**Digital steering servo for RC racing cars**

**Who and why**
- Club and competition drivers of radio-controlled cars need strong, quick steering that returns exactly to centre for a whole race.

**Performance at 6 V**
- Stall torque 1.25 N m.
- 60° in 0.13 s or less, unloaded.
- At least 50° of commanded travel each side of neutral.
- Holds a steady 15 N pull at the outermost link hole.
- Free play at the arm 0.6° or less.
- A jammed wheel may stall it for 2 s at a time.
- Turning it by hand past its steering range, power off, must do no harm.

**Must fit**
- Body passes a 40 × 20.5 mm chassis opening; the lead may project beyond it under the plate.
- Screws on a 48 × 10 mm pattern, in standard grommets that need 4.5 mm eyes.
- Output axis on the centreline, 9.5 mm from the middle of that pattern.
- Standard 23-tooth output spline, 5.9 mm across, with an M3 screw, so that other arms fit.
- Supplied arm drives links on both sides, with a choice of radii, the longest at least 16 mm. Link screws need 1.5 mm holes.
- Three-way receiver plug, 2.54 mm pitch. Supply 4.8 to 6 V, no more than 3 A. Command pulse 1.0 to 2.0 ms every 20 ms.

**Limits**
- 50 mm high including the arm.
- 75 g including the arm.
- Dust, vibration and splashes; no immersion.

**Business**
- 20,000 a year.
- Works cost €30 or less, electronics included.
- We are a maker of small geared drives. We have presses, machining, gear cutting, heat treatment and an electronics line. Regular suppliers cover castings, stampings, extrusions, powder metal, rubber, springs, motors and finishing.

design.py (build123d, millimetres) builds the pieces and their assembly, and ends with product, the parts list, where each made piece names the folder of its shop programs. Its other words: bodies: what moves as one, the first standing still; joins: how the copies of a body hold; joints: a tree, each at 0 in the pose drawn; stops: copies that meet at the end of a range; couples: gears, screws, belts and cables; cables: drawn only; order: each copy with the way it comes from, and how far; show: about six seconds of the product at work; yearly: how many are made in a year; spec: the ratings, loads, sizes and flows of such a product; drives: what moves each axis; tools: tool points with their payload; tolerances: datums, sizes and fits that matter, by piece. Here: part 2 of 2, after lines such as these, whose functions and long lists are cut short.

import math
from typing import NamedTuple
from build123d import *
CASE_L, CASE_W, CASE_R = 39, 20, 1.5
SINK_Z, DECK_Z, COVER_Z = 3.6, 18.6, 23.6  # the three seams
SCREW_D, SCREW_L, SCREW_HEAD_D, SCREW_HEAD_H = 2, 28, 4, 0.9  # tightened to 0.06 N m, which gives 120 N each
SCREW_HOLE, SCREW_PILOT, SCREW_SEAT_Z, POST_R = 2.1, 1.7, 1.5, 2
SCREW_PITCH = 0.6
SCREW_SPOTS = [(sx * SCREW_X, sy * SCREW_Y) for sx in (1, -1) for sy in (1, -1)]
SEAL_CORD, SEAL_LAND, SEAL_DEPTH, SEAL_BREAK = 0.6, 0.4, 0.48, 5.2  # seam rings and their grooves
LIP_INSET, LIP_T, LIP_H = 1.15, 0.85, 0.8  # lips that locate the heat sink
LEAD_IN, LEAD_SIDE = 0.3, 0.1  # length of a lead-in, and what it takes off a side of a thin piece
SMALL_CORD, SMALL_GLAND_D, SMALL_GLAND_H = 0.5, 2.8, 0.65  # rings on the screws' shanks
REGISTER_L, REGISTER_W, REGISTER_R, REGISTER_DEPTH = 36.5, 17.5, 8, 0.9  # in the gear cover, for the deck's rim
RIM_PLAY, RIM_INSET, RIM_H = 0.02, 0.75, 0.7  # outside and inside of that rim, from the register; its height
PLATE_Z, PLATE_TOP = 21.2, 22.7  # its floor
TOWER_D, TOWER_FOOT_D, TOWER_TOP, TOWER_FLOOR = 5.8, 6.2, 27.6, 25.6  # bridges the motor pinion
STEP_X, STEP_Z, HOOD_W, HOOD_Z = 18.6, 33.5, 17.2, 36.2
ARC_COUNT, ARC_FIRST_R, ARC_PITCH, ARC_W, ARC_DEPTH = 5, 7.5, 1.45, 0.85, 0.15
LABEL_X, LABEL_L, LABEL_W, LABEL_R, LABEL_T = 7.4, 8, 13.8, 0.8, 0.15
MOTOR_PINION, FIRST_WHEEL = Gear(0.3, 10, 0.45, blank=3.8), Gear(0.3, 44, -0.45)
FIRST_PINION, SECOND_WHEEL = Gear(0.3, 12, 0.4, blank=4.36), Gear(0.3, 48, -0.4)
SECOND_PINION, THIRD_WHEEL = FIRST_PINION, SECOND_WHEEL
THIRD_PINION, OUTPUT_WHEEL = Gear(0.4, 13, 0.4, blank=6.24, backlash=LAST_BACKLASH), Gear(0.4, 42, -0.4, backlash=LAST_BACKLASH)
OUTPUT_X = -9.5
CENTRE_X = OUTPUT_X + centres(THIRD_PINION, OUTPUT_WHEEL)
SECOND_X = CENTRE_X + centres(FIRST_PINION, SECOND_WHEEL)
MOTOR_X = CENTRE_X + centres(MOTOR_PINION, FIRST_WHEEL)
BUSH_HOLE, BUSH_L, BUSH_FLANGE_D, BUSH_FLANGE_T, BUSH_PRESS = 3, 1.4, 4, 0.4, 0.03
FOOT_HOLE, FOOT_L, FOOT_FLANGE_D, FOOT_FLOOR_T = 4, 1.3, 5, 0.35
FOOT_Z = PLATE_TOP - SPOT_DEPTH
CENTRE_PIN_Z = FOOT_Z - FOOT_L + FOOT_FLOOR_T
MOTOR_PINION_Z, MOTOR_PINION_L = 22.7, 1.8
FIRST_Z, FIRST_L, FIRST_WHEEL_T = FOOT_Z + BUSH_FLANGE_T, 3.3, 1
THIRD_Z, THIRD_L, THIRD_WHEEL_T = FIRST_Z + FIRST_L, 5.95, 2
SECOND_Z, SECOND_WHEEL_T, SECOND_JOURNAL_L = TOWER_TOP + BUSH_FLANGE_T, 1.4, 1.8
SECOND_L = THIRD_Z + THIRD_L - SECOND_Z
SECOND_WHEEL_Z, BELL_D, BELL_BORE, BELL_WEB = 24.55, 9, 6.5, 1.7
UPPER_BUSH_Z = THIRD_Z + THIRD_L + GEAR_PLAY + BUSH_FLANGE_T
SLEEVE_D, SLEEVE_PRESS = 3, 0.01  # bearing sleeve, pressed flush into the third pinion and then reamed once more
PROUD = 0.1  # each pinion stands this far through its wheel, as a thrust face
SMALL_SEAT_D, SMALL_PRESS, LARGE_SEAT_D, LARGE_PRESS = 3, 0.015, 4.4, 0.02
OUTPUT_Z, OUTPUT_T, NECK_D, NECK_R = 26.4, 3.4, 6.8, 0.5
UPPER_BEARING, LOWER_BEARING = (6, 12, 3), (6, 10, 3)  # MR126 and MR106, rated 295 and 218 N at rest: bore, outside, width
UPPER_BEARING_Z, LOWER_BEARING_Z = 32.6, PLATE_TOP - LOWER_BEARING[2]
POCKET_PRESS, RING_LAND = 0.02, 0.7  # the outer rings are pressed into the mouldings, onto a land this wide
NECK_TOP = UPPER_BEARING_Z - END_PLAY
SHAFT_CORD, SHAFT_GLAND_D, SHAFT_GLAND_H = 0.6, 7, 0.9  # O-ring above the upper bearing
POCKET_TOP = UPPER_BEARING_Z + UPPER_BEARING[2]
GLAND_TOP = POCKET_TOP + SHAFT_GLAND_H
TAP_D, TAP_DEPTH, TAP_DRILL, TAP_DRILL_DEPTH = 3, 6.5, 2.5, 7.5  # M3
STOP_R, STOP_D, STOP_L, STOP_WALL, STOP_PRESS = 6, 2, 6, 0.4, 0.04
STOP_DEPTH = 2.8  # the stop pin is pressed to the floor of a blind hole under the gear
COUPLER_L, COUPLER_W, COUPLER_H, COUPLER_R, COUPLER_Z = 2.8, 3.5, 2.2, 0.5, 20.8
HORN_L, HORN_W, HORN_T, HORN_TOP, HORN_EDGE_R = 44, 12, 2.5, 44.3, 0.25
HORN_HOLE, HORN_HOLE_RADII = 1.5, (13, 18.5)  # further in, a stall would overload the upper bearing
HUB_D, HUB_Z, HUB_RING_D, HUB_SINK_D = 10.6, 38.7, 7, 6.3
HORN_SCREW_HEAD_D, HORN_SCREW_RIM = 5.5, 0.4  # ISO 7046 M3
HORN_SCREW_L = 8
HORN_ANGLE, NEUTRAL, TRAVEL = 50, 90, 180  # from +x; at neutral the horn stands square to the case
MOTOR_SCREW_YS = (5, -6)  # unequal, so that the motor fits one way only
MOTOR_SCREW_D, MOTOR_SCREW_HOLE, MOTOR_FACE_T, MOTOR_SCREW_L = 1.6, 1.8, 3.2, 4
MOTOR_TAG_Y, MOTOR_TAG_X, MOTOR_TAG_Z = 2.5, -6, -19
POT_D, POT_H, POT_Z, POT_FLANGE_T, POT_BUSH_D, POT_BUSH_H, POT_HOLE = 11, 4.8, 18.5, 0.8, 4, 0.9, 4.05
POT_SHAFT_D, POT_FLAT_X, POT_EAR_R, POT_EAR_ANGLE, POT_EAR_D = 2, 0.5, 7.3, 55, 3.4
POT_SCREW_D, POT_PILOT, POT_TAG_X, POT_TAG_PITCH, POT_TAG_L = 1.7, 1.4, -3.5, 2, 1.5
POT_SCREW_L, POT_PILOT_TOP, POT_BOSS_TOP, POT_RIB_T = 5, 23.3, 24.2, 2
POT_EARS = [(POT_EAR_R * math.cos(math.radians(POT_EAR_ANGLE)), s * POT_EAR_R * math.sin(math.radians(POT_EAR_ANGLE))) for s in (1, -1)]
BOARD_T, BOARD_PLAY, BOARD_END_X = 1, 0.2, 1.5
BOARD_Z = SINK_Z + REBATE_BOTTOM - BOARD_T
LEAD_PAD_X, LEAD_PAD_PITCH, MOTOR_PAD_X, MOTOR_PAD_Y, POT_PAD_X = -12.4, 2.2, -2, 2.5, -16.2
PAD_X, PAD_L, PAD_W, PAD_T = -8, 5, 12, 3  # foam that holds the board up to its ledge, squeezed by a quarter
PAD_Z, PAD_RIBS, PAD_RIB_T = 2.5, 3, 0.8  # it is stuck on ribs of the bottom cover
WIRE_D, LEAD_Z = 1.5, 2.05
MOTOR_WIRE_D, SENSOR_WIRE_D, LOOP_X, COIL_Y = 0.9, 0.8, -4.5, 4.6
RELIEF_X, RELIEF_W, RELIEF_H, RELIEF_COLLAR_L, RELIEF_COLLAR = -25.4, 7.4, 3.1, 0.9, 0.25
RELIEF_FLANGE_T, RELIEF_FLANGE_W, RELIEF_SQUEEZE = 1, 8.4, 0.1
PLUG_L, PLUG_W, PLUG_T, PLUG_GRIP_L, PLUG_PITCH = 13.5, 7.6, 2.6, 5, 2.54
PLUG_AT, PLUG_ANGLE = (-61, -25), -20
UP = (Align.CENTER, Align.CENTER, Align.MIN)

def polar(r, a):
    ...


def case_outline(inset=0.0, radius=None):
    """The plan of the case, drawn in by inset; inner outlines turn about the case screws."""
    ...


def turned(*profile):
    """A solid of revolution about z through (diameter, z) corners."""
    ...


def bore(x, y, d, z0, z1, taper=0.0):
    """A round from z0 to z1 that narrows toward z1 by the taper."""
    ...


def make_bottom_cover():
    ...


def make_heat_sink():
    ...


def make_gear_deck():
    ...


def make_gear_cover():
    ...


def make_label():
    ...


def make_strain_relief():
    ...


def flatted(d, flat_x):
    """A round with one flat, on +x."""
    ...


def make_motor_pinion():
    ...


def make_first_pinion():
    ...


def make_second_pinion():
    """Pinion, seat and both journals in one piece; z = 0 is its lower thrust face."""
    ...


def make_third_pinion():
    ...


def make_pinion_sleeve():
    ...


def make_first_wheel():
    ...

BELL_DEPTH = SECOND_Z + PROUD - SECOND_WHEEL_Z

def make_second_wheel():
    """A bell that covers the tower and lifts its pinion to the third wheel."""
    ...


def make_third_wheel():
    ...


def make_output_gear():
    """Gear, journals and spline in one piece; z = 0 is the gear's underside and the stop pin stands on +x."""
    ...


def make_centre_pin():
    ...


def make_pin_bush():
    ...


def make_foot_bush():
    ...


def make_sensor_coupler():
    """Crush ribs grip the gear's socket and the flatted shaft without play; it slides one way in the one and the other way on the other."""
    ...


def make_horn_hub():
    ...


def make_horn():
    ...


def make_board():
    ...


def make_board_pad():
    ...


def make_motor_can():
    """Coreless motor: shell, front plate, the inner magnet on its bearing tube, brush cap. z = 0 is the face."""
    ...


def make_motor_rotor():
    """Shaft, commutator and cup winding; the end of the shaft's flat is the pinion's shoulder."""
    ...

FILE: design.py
def make_potentiometer():
    """z = 0 is the face of its two-eared flange."""
    with BuildPart() as pot:
        with BuildSketch():
            Circle(POT_D / 2)
            for ear in POT_EARS:
                SlotCenterPoint((ear[0] / 2, ear[1] / 2), ear, POT_EAR_D)
            with Locations(*POT_EARS):
                Circle(POT_SCREW_D / 2 + 0.1, mode=Mode.SUBTRACT)
        extrude(amount=-POT_FLANGE_T)
        add(bore(0, 0, POT_D, 0, -POT_H))
        Cylinder(POT_BUSH_D / 2, POT_BUSH_H, align=UP)
        add(bore(0, 0, POT_SHAFT_D + 0.04, -2, POT_BUSH_H), mode=Mode.SUBTRACT)
        with Locations(*[(POT_TAG_X, k * POT_TAG_PITCH, -POT_H - POT_TAG_L) for k in (-1, 0, 1)]):
            Box(0.3, 1, POT_TAG_L, align=UP)
    return pot.part


def make_potentiometer_shaft():
    with BuildPart() as shaft:
        add(bore(0, 0, POT_SHAFT_D, -2, COUPLER_Z - POT_Z))
        with BuildSketch(Plane.XY.offset(COUPLER_Z - POT_Z)):
            add(flatted(POT_SHAFT_D, POT_FLAT_X))
        extrude(amount=COUPLER_H)
    return shaft.part


def bearing_ring(size, outer):
    """Miniature ball bearing; the outer ring is drawn with the balls, cage and any shields."""
    d, outside, w = size
    split = d + 0.25 * (outside - d)
    if outer:
        land = outside - 0.25 * (outside - d)
        return turned((split + 0.04, 0.2), (land, 0.2), (land, 0), (outside - 0.2, 0), (outside, 0.1), (outside, w - 0.1), (outside - 0.2, w), (land, w), (land, w - 0.2), (split + 0.04, w - 0.2))
    return turned((d, 0), (split, 0), (split, w), (d, w))


def make_upper_bearing_inner():
    return bearing_ring(UPPER_BEARING, False)


def make_upper_bearing_outer():
    return bearing_ring(UPPER_BEARING, True)


def make_lower_bearing_inner():
    return bearing_ring(LOWER_BEARING, False)


def make_lower_bearing_outer():
    return bearing_ring(LOWER_BEARING, True)


def make_stop_pin():
    """A slotted spring pin, drawn nearly closed, as it presses on its hole."""
    outside, inside = STOP_D + STOP_PRESS, STOP_D - 2 * STOP_WALL
    with BuildPart() as pin:
        add(turned((inside, 0), (outside - 0.3, 0), (outside, 0.4), (outside, STOP_L - 0.4), (outside - 0.3, STOP_L), (inside, STOP_L)))
        Box(STOP_D, 0.15, STOP_L, align=(Align.MIN, Align.CENTER, Align.MIN), mode=Mode.SUBTRACT)
    return pin.part


def screw(profile, recess_w, recess_depth):
    """A screw with a cross recess, from its (diameter, z) outline."""
    top = max(z for _, z in profile)
    with BuildPart() as part:
        add(turned(*profile))
        for plane in (Plane.XZ, Plane.YZ):
            with BuildSketch(plane):
                Polygon((-recess_w / 2, top), (-recess_w / 6, top - recess_depth), (recess_w / 6, top - recess_depth), (recess_w / 2, top), align=None)
            extrude(amount=recess_w / 9, both=True, mode=Mode.SUBTRACT)
        add(turned((0, top - recess_depth), (0.6 * recess_w, top), (0, top)), mode=Mode.SUBTRACT)
    return part.part


def pan_screw(d, length, head_d, head_h, point):
    return screw([(0, -length), (point[0], -length), (d, point[1] - length), (d, 0), (head_d, 0), (head_d, 0.5 * head_h), (0.88 * head_d, 0.82 * head_h), (0.63 * head_d, head_h), (0, head_h)], head_d / 2, 0.75 * head_h)


def make_case_screw():
    return pan_screw(SCREW_D, SCREW_L, SCREW_HEAD_D, SCREW_HEAD_H, (1.4, 0.6))


def make_motor_screw():
    return pan_screw(MOTOR_SCREW_D, MOTOR_SCREW_L, 3.2, 1.3, (1.2, 0.2))


def make_sensor_screw():
    return pan_screw(POT_SCREW_D, POT_SCREW_L, 3.2, 1.4, (0.3, 1.35))


def make_horn_screw():
    cone = HORN_SCREW_RIM + (HORN_SCREW_HEAD_D - TAP_D) / 2
    return screw([(0, -HORN_SCREW_L), (TAP_D - 0.6, -HORN_SCREW_L), (TAP_D, 0.3 - HORN_SCREW_L), (TAP_D, -cone), (HORN_SCREW_HEAD_D, -HORN_SCREW_RIM), (HORN_SCREW_HEAD_D, 0), (0, 0)], 3.2, 1.7)


def o_ring(d, cord):
    with BuildPart() as ring:
        Torus((d + cord) / 2, cord / 2)
    return ring.part


def make_shaft_ring():
    return o_ring(UPPER_BEARING[0], SHAFT_CORD)


def make_screw_ring():
    return o_ring(SCREW_D, SMALL_CORD)


def make_seam_ring():
    """An O-ring as it lies, stretched into its groove."""
    path = case_outline(LIP_INSET - SEAL_CORD / 2 - 0.02).wire()
    with BuildPart() as ring:
        with BuildSketch(Plane(path @ 0, z_dir=path % 0)):
            Circle(SEAL_CORD / 2)
        sweep(path=path)
    return ring.part


def make_plug():
    """The wires enter at x = 0; the receiver's pins enter at the far end."""
    with BuildPart() as plug:
        with BuildSketch(Plane.YZ):
            with Locations((0, PLUG_T / 2 + 0.1)):
                nose = Rectangle(PLUG_W, PLUG_T)
                chamfer(nose.vertices().group_by(Axis.Y)[0], 0.5)
        extrude(amount=PLUG_L)
        Box(PLUG_GRIP_L, PLUG_W + 0.6, PLUG_T + 0.1, align=(Align.MIN, Align.CENTER, Align.MIN))
        with GridLocations(0, PLUG_PITCH, 1, 3):
            with Locations((0, 0, PLUG_T / 2 + 0.1)):
                Box(PLUG_L - 0.8, 1.7, 1.7, align=(Align.MIN, Align.CENTER, Align.CENTER), mode=Mode.SUBTRACT)
                Box(PLUG_L, 1.1, 1.1, align=(Align.MIN, Align.CENTER, Align.CENTER), mode=Mode.SUBTRACT)
            with Locations((5.8, 0.7, PLUG_T), (5.8, -0.7, PLUG_T)):  # latches
                Box(4, 0.3, 1.2, mode=Mode.SUBTRACT)
        with Locations((8.2, 0, PLUG_T)):  # the window ahead of them
            Box(1.3, PLUG_W, 1.2, mode=Mode.SUBTRACT)
    return plug.part


def make_plug_contact():
    with BuildPart() as contact:
        Box(PLUG_L - 3.8, 1.7, 1.7, align=(Align.MIN, Align.CENTER, Align.CENTER))
        Box(PLUG_L - 3.8, 0.7, 0.7, align=(Align.MIN, Align.CENTER, Align.CENTER), mode=Mode.SUBTRACT)
    return contact.part


def meshed(pinion, wheel, wheel_angle, toward):
    """The pinion's angle; toward is its direction from the wheel's axis."""
    return toward + 180 - 180 / pinion.teeth - (wheel_angle - toward) * wheel.teeth / pinion.teeth


OUTPUT_ANGLE = 180 + HORN_ANGLE - NEUTRAL
THIRD_ANGLE = meshed(THIRD_PINION, OUTPUT_WHEEL, OUTPUT_ANGLE, 0)
SECOND_ANGLE = meshed(SECOND_PINION, THIRD_WHEEL, THIRD_ANGLE, 0)
FIRST_ANGLE = meshed(FIRST_PINION, SECOND_WHEEL, SECOND_ANGLE, 180)
ROTOR_ANGLE = meshed(MOTOR_PINION, FIRST_WHEEL, FIRST_ANGLE, 0)
STOP_AT = polar(STOP_R, math.radians(OUTPUT_ANGLE))
HORN_Z = HORN_TOP - HORN_T
PLUG_PLACE = Location(PLUG_AT + (0,), (0, 0, PLUG_ANGLE))


def at(x, z, angle=0):
    return Location((x, 0, z), (0, 0, angle))


if __name__ == "__main__":
    pin_bush, seam_ring, screw_ring, case_screw = make_pin_bush(), make_seam_ring(), make_screw_ring(), make_case_screw()
    motor_screw, sensor_screw, contact = make_motor_screw(), make_sensor_screw(), make_plug_contact()
    sunk = SEAL_DEPTH / 2
    assembly = Compound(children=[
        at(0, 0) * make_gear_deck(),  # Gear deck-1
        at(0, 0) * make_gear_cover(),  # Gear cover-1
        at(0, 0) * make_heat_sink(),  # Heat sink-1
        at(0, 0) * make_bottom_cover(),  # Bottom cover-1
        at(LABEL_X, HOOD_Z - ARC_DEPTH) * make_label(),  # Label-1
        at(0, 0) * make_strain_relief(),  # Strain relief-1
        *[at(0, z) * seam_ring for z in (SINK_Z - sunk, DECK_Z + sunk, COVER_Z - sunk)],  # Seam ring
        *[Location((x, y, SCREW_SEAT_Z + SMALL_GLAND_H / 2)) * screw_ring for x, y in SCREW_SPOTS],  # Screw ring
        *[Location((x, y, SCREW_SEAT_Z), (180, 0, 0)) * case_screw for x, y in SCREW_SPOTS],  # Case screw
        at(CENTRE_X, FOOT_Z) * make_foot_bush(),  # Foot bush-1
        at(SECOND_X, TOWER_TOP) * pin_bush,  # Pin bush-1
        *[Location((x, 0, UPPER_BUSH_Z), (180, 0, 0)) * pin_bush for x in (CENTRE_X, SECOND_X)],  # Pin bush
        at(CENTRE_X, CENTRE_PIN_Z) * make_centre_pin(),  # Centre pin-1
        at(MOTOR_X, PLATE_Z) * make_motor_can(),  # Motor can-1
        at(MOTOR_X, PLATE_Z, ROTOR_ANGLE) * make_motor_rotor(),  # Motor rotor-1
        *[Location((MOTOR_X, y, PLATE_TOP)) * motor_screw for y in MOTOR_SCREW_YS],  # Motor screw
        at(MOTOR_X, MOTOR_PINION_Z, ROTOR_ANGLE) * make_motor_pinion(),  # Motor pinion-1
        at(CENTRE_X, FIRST_Z + PROUD, FIRST_ANGLE) * make_first_wheel(),  # First wheel-1
        at(CENTRE_X, FIRST_Z, FIRST_ANGLE) * make_first_pinion(),  # First pinion-1
        at(SECOND_X, SECOND_WHEEL_Z, SECOND_ANGLE) * make_second_wheel(),  # Second wheel-1
        at(SECOND_X, SECOND_Z, SECOND_ANGLE) * make_second_pinion(),  # Second pinion-1
        at(CENTRE_X, THIRD_Z + THIRD_L - PROUD - THIRD_WHEEL_T, THIRD_ANGLE) * make_third_wheel(),  # Third wheel-1
        at(CENTRE_X, THIRD_Z, THIRD_ANGLE) * make_third_pinion(),  # Third pinion-1
        at(CENTRE_X, THIRD_Z) * make_pinion_sleeve(),  # Pinion sleeve-1
        at(OUTPUT_X, OUTPUT_Z, OUTPUT_ANGLE) * make_output_gear(),  # Output gear-1
        Location((OUTPUT_X + STOP_AT[0], STOP_AT[1], OUTPUT_Z + STOP_DEPTH - STOP_L), (0, 0, OUTPUT_ANGLE)) * make_stop_pin(),  # Stop pin-1
        at(OUTPUT_X, LOWER_BEARING_Z) * make_lower_bearing_inner(),  # Lower bearing inner-1
        at(OUTPUT_X, LOWER_BEARING_Z) * make_lower_bearing_outer(),  # Lower bearing outer-1
        at(OUTPUT_X, UPPER_BEARING_Z) * make_upper_bearing_inner(),  # Upper bearing inner-1
        at(OUTPUT_X, UPPER_BEARING_Z) * make_upper_bearing_outer(),  # Upper bearing outer-1
        at(OUTPUT_X, GLAND_TOP - SHAFT_CORD / 2) * make_shaft_ring(),  # Shaft ring-1
        at(OUTPUT_X, POT_Z) * make_potentiometer(),  # Potentiometer-1
        at(OUTPUT_X, POT_Z, OUTPUT_ANGLE) * make_potentiometer_shaft(),  # Potentiometer shaft-1
        *[Location((OUTPUT_X + x, y, POT_Z - POT_FLANGE_T), (180, 0, 0)) * sensor_screw for x, y in POT_EARS],  # Sensor screw
        at(OUTPUT_X, COUPLER_Z, OUTPUT_ANGLE) * make_sensor_coupler(),  # Sensor coupler-1
        at(OUTPUT_X, HORN_Z, OUTPUT_ANGLE) * make_horn_hub(),  # Horn hub-1
        at(OUTPUT_X, HORN_Z, HORN_ANGLE) * make_horn(),  # Horn-1
        at(OUTPUT_X, HORN_TOP - (HUB_SINK_D - HORN_SCREW_HEAD_D) / 2 + HORN_SCREW_RIM, 20) * make_horn_screw(),  # Horn screw-1
        at(0, BOARD_Z) * make_board(),  # Board-1
        at(PAD_X, PAD_Z) * make_board_pad(),  # Board pad-1
        PLUG_PLACE * make_plug(),  # Plug-1
        *[PLUG_PLACE * Location((3, k * PLUG_PITCH, PLUG_T / 2 + 0.1)) * contact for k in (-1, 0, 1)],  # Plug contact
    ])


def plug_point(x, k):
    return list((PLUG_PLACE * Location((x, k * PLUG_PITCH, PLUG_T / 2 + 0.1))).position)


def lead_wire(k, finish):
    """One wire of the flat lead, 150 long: from the board, through the strain relief and round a loop on the floor to the plug."""
    def beside(x, y, z, heading):
        dx, dy = polar(1, math.radians(heading))
        return ["case", [x + dy * k * WIRE_D, y - dx * k * WIRE_D, z], [dx, dy, 0]]

    into_plug = [*polar(1, math.radians(PLUG_ANGLE)), 0]
    return {"d": WIRE_D, "finish": finish, "through": [
        ["case", [LEAD_PAD_X, k * LEAD_PAD_PITCH, BOARD_Z - WIRE_D / 2], [-0.6, -0.27 * k, -0.75]],
        beside(LIP_INSET + LIP_T + RELIEF_FLANGE_T - CASE_L / 2, 0, LEAD_Z, 180), beside(RELIEF_X, 0, LEAD_Z, 180), beside(-39, -1.7, LEAD_Z, 192), beside(-58, -6.1, LEAD_Z, 192),
        beside(-104, -9, WIRE_D / 2, 180), beside(-111, -16, WIRE_D / 2, 270), beside(-104, -23, WIRE_D / 2, 0), beside(-76, -22, WIRE_D / 2, 0),
        ["case", plug_point(-1, -k), into_plug], ["case", plug_point(3, -k), into_plug]]}


def motor_wire(k, finish):
    """It lies in a coil of one turn under the board, which lets the bottom stand 20 off while it is soldered."""
    r, top, tag_z = 3 * MOTOR_WIRE_D, BOARD_Z - MOTOR_WIRE_D / 2, PLATE_Z + MOTOR_TAG_Z
    coil = [["case", [MOTOR_PAD_X + polar(r, a)[0], k * (COIL_Y + polar(r, a)[1]), top + (tag_z - top) * (n + 1) / 4], [-math.sin(a), k * math.cos(a), 0]]
            for n, a in enumerate(map(math.radians, (0, 90, 180, 270)))]
    return {"d": MOTOR_WIRE_D, "finish": finish, "through": [
        ["case", [MOTOR_PAD_X, k * MOTOR_PAD_Y, top], [1, 0, -0.2]], *coil, ["case", [MOTOR_X + MOTOR_TAG_X, k * MOTOR_TAG_Y, tag_z], [1, 0, 0]]]}


def sensor_wire(k, finish):
    """It lies in a loop, so that the board can be drawn out of the heat sink with its wires on."""
    y, top, r = k * POT_TAG_PITCH, BOARD_Z + BOARD_T, 3 * SENSOR_WIRE_D
    way = [((POT_PAD_X, top), (0, 1)), ((POT_PAD_X + r, top + r), (1, 0)), ((LOOP_X, top + r), (1, 0)), ((LOOP_X + r, top + 2 * r), (0, 1)),
           ((LOOP_X, top + 3 * r), (-1, 0)), ((OUTPUT_X + POT_TAG_X, top + 3 * r), (-1, 0))]
    return {"d": SENSOR_WIRE_D, "finish": finish, "through": [["case", [x, y, z], [dx, 0, dz]] for (x, z), (dx, dz) in way]}


def copies(name, count):
    return [f"{name}-{k + 1}" for k in range(count)]


def put(names, way=None, travel=30):
    names = [n if n[0] == "@" or n[-1].isdigit() else n + "-1" for n in names]
    return {"put": names, "from": [0, 0, way], "travel": travel} if way else {"put": names}


def hinge(name, x, z, **more):
    return {"name": name, "type": "hinge", "on": "case", "moves": name, "at": [x, 0, z], "axis": [0, 0, 1], **more}


def length_held(r, low, high, *more):
    """Two thrust faces, held to 0.02 of each other, since they set a gear's end play."""
    return {"datums": [[r, 0, low]], "features": [{"at": [r, 0, high], "place": 0.02}, *more]}


def seat_held(d, z):
    return {"at": [d / 2, 0, z], "size": [0, 0.008]}


def bore_held(d, z):
    return {"at": [d / 2, 0, z], "size": "H6"}


CASE_PLASTIC = {"material": "PA6-GF30", "finish": "#333638 plastic"}
GEAR_STEEL = {"material": "case-hardening steel 16MnCr5", "finish": "steel"}
TOUGH_STEEL = {"material": "alloy steel 42CrMo4", "finish": "steel"}
BRASS = {"material": "brass C360", "finish": "brass"}
RING = {"material": "rubber NBR", "finish": "black rubber"}
MOTOR = "coreless DC motor 17 x 20, shaft 1.5 with a flat, 6 V, 20000 rpm, 7 mN m and 2.5 A at stall"
POT = "servo potentiometer 11 mm, 5k linear, 220 degrees, shaft 2 with a flat"
UPPER, LOWER = "ball bearing MR126 6 x 12 x 3, open, greased", "ball bearing MR106ZZ 6 x 10 x 3"
PLUG = "servo plug, 3 ways, 2.54 mm pitch, 6 V DC, 3 A"
LOW, HIGH = NEUTRAL - HORN_ANGLE - TRAVEL / 2, NEUTRAL - HORN_ANGLE + TRAVEL / 2
TIP = polar(HORN_HOLE_RADII[-1], math.radians(HORN_ANGLE))
SEAM_LAND_Y, SEAM_GROOVE_Y = (CASE_W - SEAL_LAND) / 2, (CASE_W - SEAL_LAND - LIP_INSET) / 2

product = {
    "name": "Digital RC car servo",
    "yearly": 20000,
    "pieces": {
        "Gear cover": {"folder": "gear_cover", **CASE_PLASTIC},
        "Gear deck": {"folder": "gear_deck", **CASE_PLASTIC},
        "Bottom cover": {"folder": "bottom_cover", **CASE_PLASTIC},
        "Heat sink": {"folder": "heat_sink", "material": "aluminium 6063-T6", "finish": "#303335 anodised", "inside": "aluminium"},  # only the fin grooves are bright; the cradle and the room are anodised
        "Label": {"folder": "label", "material": "PET", "finish": "#d9d2a0 plastic"},  # self-adhesive metallised film
        "Strain relief": {"folder": "strain_relief", **RING},
        "Horn": {"folder": "horn", **CASE_PLASTIC},
        "Horn hub": {"folder": "horn_hub", **BRASS},
        "Output gear": {"folder": "output_gear", **GEAR_STEEL, "finish": "nickel"},
        "Third pinion": {"folder": "third_pinion", **GEAR_STEEL},
        "Pinion sleeve": {"folder": "pinion_sleeve", **BRASS},
        "Third wheel": {"folder": "third_wheel", **GEAR_STEEL},
        "Second pinion": {"folder": "second_pinion", **GEAR_STEEL},
        "Second wheel": {"folder": "second_wheel", **BRASS},
        "First pinion": {"folder": "first_pinion", **TOUGH_STEEL},
        "First wheel": {"folder": "first_wheel", **BRASS},
        "Motor pinion": {"folder": "motor_pinion", **BRASS},
        "Centre pin": {"folder": "centre_pin", "material": "bearing steel 100Cr6", "finish": "steel"},
        "Foot bush": {"folder": "foot_bush", **BRASS},
        "Pin bush": {"folder": "pin_bush", **BRASS},
        "Sensor coupler": {"folder": "sensor_coupler", "material": "acetal (POM)", "finish": "white plastic"},
        "Board": {"folder": "board", "material": "FR4", "finish": "green"},
        "Board pad": {"folder": "board_pad", "material": "foam", "finish": "grey foam"},  # adhesive on both sides; drawn at its free height
        "Motor can": {"bought": MOTOR, "material": "steel", "finish": "nickel", "grams": 16.5,
                      "threads": [{"male": False, "d": MOTOR_SCREW_D, "pitch": 0.35, "from": [0, y, 0], "to": [0, y, -MOTOR_FACE_T]} for y in MOTOR_SCREW_YS]},
        "Motor rotor": {"bought": MOTOR, "material": "steel shaft, copper winding", "finish": "copper", "grams": 2.5},
        "Potentiometer": {"bought": POT, "material": "PBT", "finish": "#2f6f4f plastic", "grams": 1.2},
        "Potentiometer shaft": {"bought": POT, "material": "brass", "finish": "brass", "grams": 0.16},
        # Balls, cage and shields go with the outer rings
        "Upper bearing inner": {"bought": UPPER, "material": "bearing steel", "finish": "steel", "grams": 0.35},
        "Upper bearing outer": {"bought": UPPER, "material": "bearing steel", "finish": "steel", "grams": 0.9},
        "Lower bearing inner": {"bought": LOWER, "material": "bearing steel", "finish": "steel", "grams": 0.2},
        "Lower bearing outer": {"bought": LOWER, "material": "bearing steel", "finish": "steel", "grams": 0.5},
        "Stop pin": {"bought": "slotted spring pin ISO 8752 2 x 6, heavy duty, 2.82 kN", "material": "spring steel", "finish": "blackened steel", "grams": 0.09},
        "Case screw": {"bought": "thread-forming screw for plastics 2 x 28, low pan head, cross recess", "material": "steel, black zinc", "finish": "blackened steel", "grams": 0.65,
                       "threads": [{"male": True, "d": SCREW_D, "pitch": -SCREW_PITCH, "from": [0, 0, 8 - SCREW_L], "to": [0, 0, -SCREW_L]}]},
        "Motor screw": {"bought": "ISO7045 M1.6x4"},  # set with thread lock
        "Sensor screw": {"bought": "TAPPING 1.7x5"},
        "Horn screw": {"bought": "countersunk screw M3 x 8, cross recess, ISO 7046, thread lock", "material": "steel, black zinc", "finish": "blackened steel", "grams": 0.45,
                       "threads": [{"male": True, "d": TAP_D, "pitch": 0.5, "from": [0, 0, -1.7], "to": [0, 0, -HORN_SCREW_L]}]},
        # The rings are drawn round, as before they are squeezed
        "Seam ring": {"bought": "O-ring 33 x 0.6, NBR 70", **RING, "grams": 0.04},
        "Shaft ring": {"bought": "ORING 6x0.6", **RING},
        "Screw ring": {"bought": "ORING 2x0.5", **RING},
        "Plug": {"bought": PLUG, "material": "PBT", "finish": "#2448b0 plastic", "grams": 0.25},
        "Plug contact": {"bought": PLUG, "material": "brass, gold plated", "finish": "gold", "grams": 0.06},
    },
    "bodies": {
        "case": ["Gear deck-1"],
        "output": ["Output gear-1", "Stop pin-1", "Lower bearing inner-1", "Upper bearing inner-1", "Sensor coupler-1", "Potentiometer shaft-1", "Horn hub-1", "Horn-1", "Horn screw-1"],
        "third gear": ["Third wheel-1", "Third pinion-1", "Pinion sleeve-1"],
        "second gear": ["Second wheel-1", "Second pinion-1"],
        "first gear": ["First wheel-1", "First pinion-1"],
        "rotor": ["Motor rotor-1", "Motor pinion-1"],
    },
    "joins": [
        ["Foot bush-1", "Gear deck-1", "press"], ["Pin bush-1", "Gear deck-1", "press"], ["Pin bush-2", "Gear cover-1", "press"], ["Pin bush-3", "Gear cover-1", "press"],
        ["Lower bearing outer-1", "Gear deck-1", "press"], ["Upper bearing outer-1", "Gear cover-1", "press"],
        ["Motor pinion-1", "Motor rotor-1", "glue"], ["First pinion-1", "First wheel-1", "press"],
        ["Second pinion-1", "Second wheel-1", "press"], ["Third pinion-1", "Third wheel-1", "press"], ["Pinion sleeve-1", "Third pinion-1", "press"],
        ["Stop pin-1", "Output gear-1", "press"],
        ["Sensor coupler-1", "Potentiometer shaft-1", "press"], ["Sensor coupler-1", "Output gear-1", "press"],  # a light grip on crush ribs
        ["Horn-1", "Horn hub-1", "overmould"], ["Label-1", "Gear cover-1", "glue"], ["Board pad-1", "Bottom cover-1", "glue"], ["Board-1", "Board pad-1", "glue"],
    ],
    "joints": [
        hinge("output", OUTPUT_X, UPPER_BEARING_Z, range=[LOW, HIGH]),  # from stop to stop; the command pulse uses 60 degrees each side of neutral
        hinge("third gear", CENTRE_X, THIRD_Z + THIRD_L / 2), hinge("second gear", SECOND_X, SECOND_Z + SECOND_L / 2),
        hinge("first gear", CENTRE_X, FIRST_Z + FIRST_L / 2), hinge("rotor", MOTOR_X, PLATE_Z),
    ],
    "stops": [{"joint": "output", "at": end, "between": ["Stop pin-1", "Gear deck-1"]} for end in (LOW, HIGH)],
    "couples": [
        {"follows": "third gear", "drive": "output", "ratio": -OUTPUT_WHEEL.teeth / THIRD_PINION.teeth, "between": ["Third pinion-1", "Output gear-1"]},
        {"follows": "second gear", "drive": "third gear", "ratio": -THIRD_WHEEL.teeth / SECOND_PINION.teeth, "between": ["Second pinion-1", "Third wheel-1"]},
        {"follows": "first gear", "drive": "second gear", "ratio": -SECOND_WHEEL.teeth / FIRST_PINION.teeth, "between": ["First pinion-1", "Second wheel-1"]},
        {"follows": "rotor", "drive": "first gear", "ratio": -FIRST_WHEEL.teeth / MOTOR_PINION.teeth, "between": ["Motor pinion-1", "First wheel-1"]},
    ],
    # At 6 V the bridge and the lead leave 2.4 A at stall: 6.8 mN m x 227.4 x 0.81 gives 1.25 N m. 20000 rpm gives 60 degrees in 0.11 s.
    "drives": [{"joint": "output", "by": ["Motor can-1", "Motor rotor-1"], "rated": 0.35, "peak": 1.25, "speed": 527, "brake": False}],
    "tools": [{"on": "Horn-1", "at": [OUTPUT_X + TIP[0], TIP[1], HORN_TOP - HORN_T / 2], "payload_kg": 1.5}],
    # Supply: 4.8 to 6 V, 2.5 A at stall, from the receiver on the red and black wires; the blue wire brings the command pulse.
    # Motor: on the supply through the board's MOSFET bridge, by two wires from M1.
    # 3.3 V, 10 mA, from the board's regulator: the microcontroller, and the potentiometer by three wires from RV1.
    # All wires are soldered at the board, and crimped in the plug. There is no fuse, brake or stop button: cutting the supply removes the torque.
    # The microcontroller takes its program, which is no part of this design, through three pads under the board.
    # That program must cut the duty to a quarter when the potentiometer has stood still under full drive for 2 s: a stall heats the winding 14 K/s.
    # Before a reversal it must short the motor through the bridge until it has almost stopped, or the supply gives up to 4.8 A.
    "cables": [
        lead_wire(-1, "black plastic"), lead_wire(0, "#e0242c plastic"), lead_wire(1, "#2a7fe0 plastic"),
        motor_wire(1, "#e0242c plastic"), motor_wire(-1, "black plastic"),
        sensor_wire(-1, "black plastic"), sensor_wire(0, "white plastic"), sensor_wire(1, "#e0242c plastic"),
    ],
    "order": [
        put(["Gear deck"]), put(["Foot bush", "Pin bush-1"], 1), put(["Lower bearing inner", "Lower bearing outer"], 1),
        {"group": "motor", "steps": [put(["Motor can", "Motor rotor"]), put(["Motor pinion"], 1)]},
        put(["@motor"], -1), put(copies("Motor screw", 2), 1),
        put(["Potentiometer", "Potentiometer shaft"], -1), put(copies("Sensor screw", 2), -1),
        put(["Sensor coupler"], 1), put(["Centre pin"], 1),
        {"group": "first gear", "steps": [put(["First wheel"]), put(["First pinion"], 1)]}, put(["@first gear"], 1),
        {"group": "second gear", "steps": [put(["Second wheel"]), put(["Second pinion"], 1)]}, put(["@second gear"], 1),
        {"group": "output gear", "steps": [put(["Output gear"]), put(["Stop pin"], -1)]}, put(["@output gear"], 1),
        {"group": "third gear", "steps": [put(["Third pinion"]), put(["Third wheel"], 1), put(["Pinion sleeve"], 1)]}, put(["@third gear"], 1),
        put(["Seam ring-3"], 1),
        {"group": "cover", "steps": [put(["Gear cover"]), put(["Pin bush-2", "Pin bush-3"], -1), put(["Shaft ring"], -1), put(["Upper bearing inner", "Upper bearing outer"], -1)]},
        put(["@cover"], 1), put(["Seam ring-2"], -1), put(["Heat sink"], -1),
        # The board comes with its lead, the strain relief threaded on and the plug crimped; the plug is listed where it comes to rest
        # The five inner wires are soldered while the bottom stands off the heat sink, and fold into their loops as it closes.
        {"group": "bottom", "steps": [put(["Bottom cover"]), put(["Board pad"], 1), put(["Board", "Strain relief"], 1), put(["Seam ring-1"], 1)]}, put(["@bottom"], -1),
        put(copies("Screw ring", 4), -1), put(copies("Case screw", 4), -1, 40), put(["Label"], 1),
        # The horn is moulded round its hub, not pushed onto it
        {"group": "horn", "steps": [put(["Horn hub"]), put(["Horn"], 1)]}, put(["@horn"], 1), put(["Horn screw"], 1),
        put(["Plug", *copies("Plug contact", 3)], 1),
    ],
    "show": [
        {"move": {"output": NEUTRAL - HORN_ANGLE}, "seconds": 0.8}, {"move": {"output": HIGH - 30}, "seconds": 1},
        {"move": {"output": LOW + 30}, "seconds": 1.6}, {"move": {"output": HIGH - 30}, "seconds": 1.4}, {"move": {"output": 0}, "seconds": 1.2},
    ],

    "tolerances": {
        "Bottom cover": {"datums": [[0, SEAM_LAND_Y, SINK_Z]], "features": [{"at": [0, SEAM_GROOVE_Y, SINK_Z - SEAL_DEPTH], "place": 0.04}]},
        "Gear deck": {"datums": [[0, SEAM_LAND_Y, COVER_Z], [0, REGISTER_W / 2 - RIM_PLAY, COVER_Z + 0.2], [REGISTER_L / 2 - RIM_PLAY, 0, COVER_Z + 0.2]], "features": [
            {"at": [0, SEAM_GROOVE_Y, COVER_Z - SEAL_DEPTH], "place": 0.04}, {"at": [0, SEAM_GROOVE_Y, DECK_Z + SEAL_DEPTH], "place": 0.04},
            *[{"at": [x, 0, z], "size": "H7", "position": 0.025} for x, z in ((OUTPUT_X, PLATE_Z), (CENTRE_X, PLATE_Z + 0.7), (SECOND_X, TOWER_TOP - 1))],
            *[{"at": spot, "place": 0.03} for spot in ([OUTPUT_X, (LOWER_BEARING[1] - RING_LAND) / 2, LOWER_BEARING_Z], [CENTRE_X, FOOT_HOLE / 2 + 0.3, FOOT_Z], [SECOND_X, BUSH_HOLE / 2 + 0.3, TOWER_TOP])]]},
        "Gear cover": {"datums": [[0, SEAM_GROOVE_Y, COVER_Z], [0, REGISTER_W / 2, COVER_Z + 0.2], [REGISTER_L / 2, 0, COVER_Z + 0.2]], "features": [
            *[{"at": [x, 0, UPPER_BUSH_Z + 1], "size": "H7", "position": 0.025} for x in (OUTPUT_X, CENTRE_X, SECOND_X)],
            {"at": [OUTPUT_X, (UPPER_BEARING[1] - RING_LAND) / 2, POCKET_TOP], "place": 0.03},
            *[{"at": [x, BUSH_HOLE / 2 + 0.3, UPPER_BUSH_Z], "place": 0.03} for x in (CENTRE_X, SECOND_X)]]},
        "First pinion": length_held(SMALL_SEAT_D / 2 - 0.2, 0, FIRST_L, seat_held(SMALL_SEAT_D + SMALL_PRESS, FIRST_WHEEL_T - LEAD_IN)),
        "Second pinion": length_held(SMALL_SEAT_D / 2 - 0.2, 0, SECOND_L, seat_held(SMALL_SEAT_D + SMALL_PRESS, BELL_WEB / 2)),
        "Third pinion": length_held(LARGE_SEAT_D / 2 - 0.3, 0, THIRD_L, seat_held(LARGE_SEAT_D + LARGE_PRESS, THIRD_L - THIRD_WHEEL_T / 2), bore_held(SLEEVE_D, THIRD_L / 2)),
        "First wheel": {"features": [bore_held(SMALL_SEAT_D, FIRST_WHEEL_T / 2)]}, "Second wheel": {"features": [bore_held(SMALL_SEAT_D, BELL_DEPTH + BELL_WEB / 2)]},
        "Third wheel": {"features": [bore_held(LARGE_SEAT_D, THIRD_WHEEL_T / 2)]}, "Pinion sleeve": {"features": [seat_held(SLEEVE_D + SLEEVE_PRESS, THIRD_L / 2)]},
        "Output gear": length_held(NECK_D / 2 - 0.2, PLATE_TOP - OUTPUT_Z, NECK_TOP - OUTPUT_Z),
        "Pin bush": length_held(BUSH_FLANGE_D / 2 - 0.2, 0, BUSH_FLANGE_T), "Foot bush": length_held(FOOT_FLANGE_D / 2 - 0.2, 0, BUSH_FLANGE_T),
    },
    "spec": {"grams": 64, "volts": 6, "loads": [{"joint": "output", "newton_metres": 1.25}]},
}
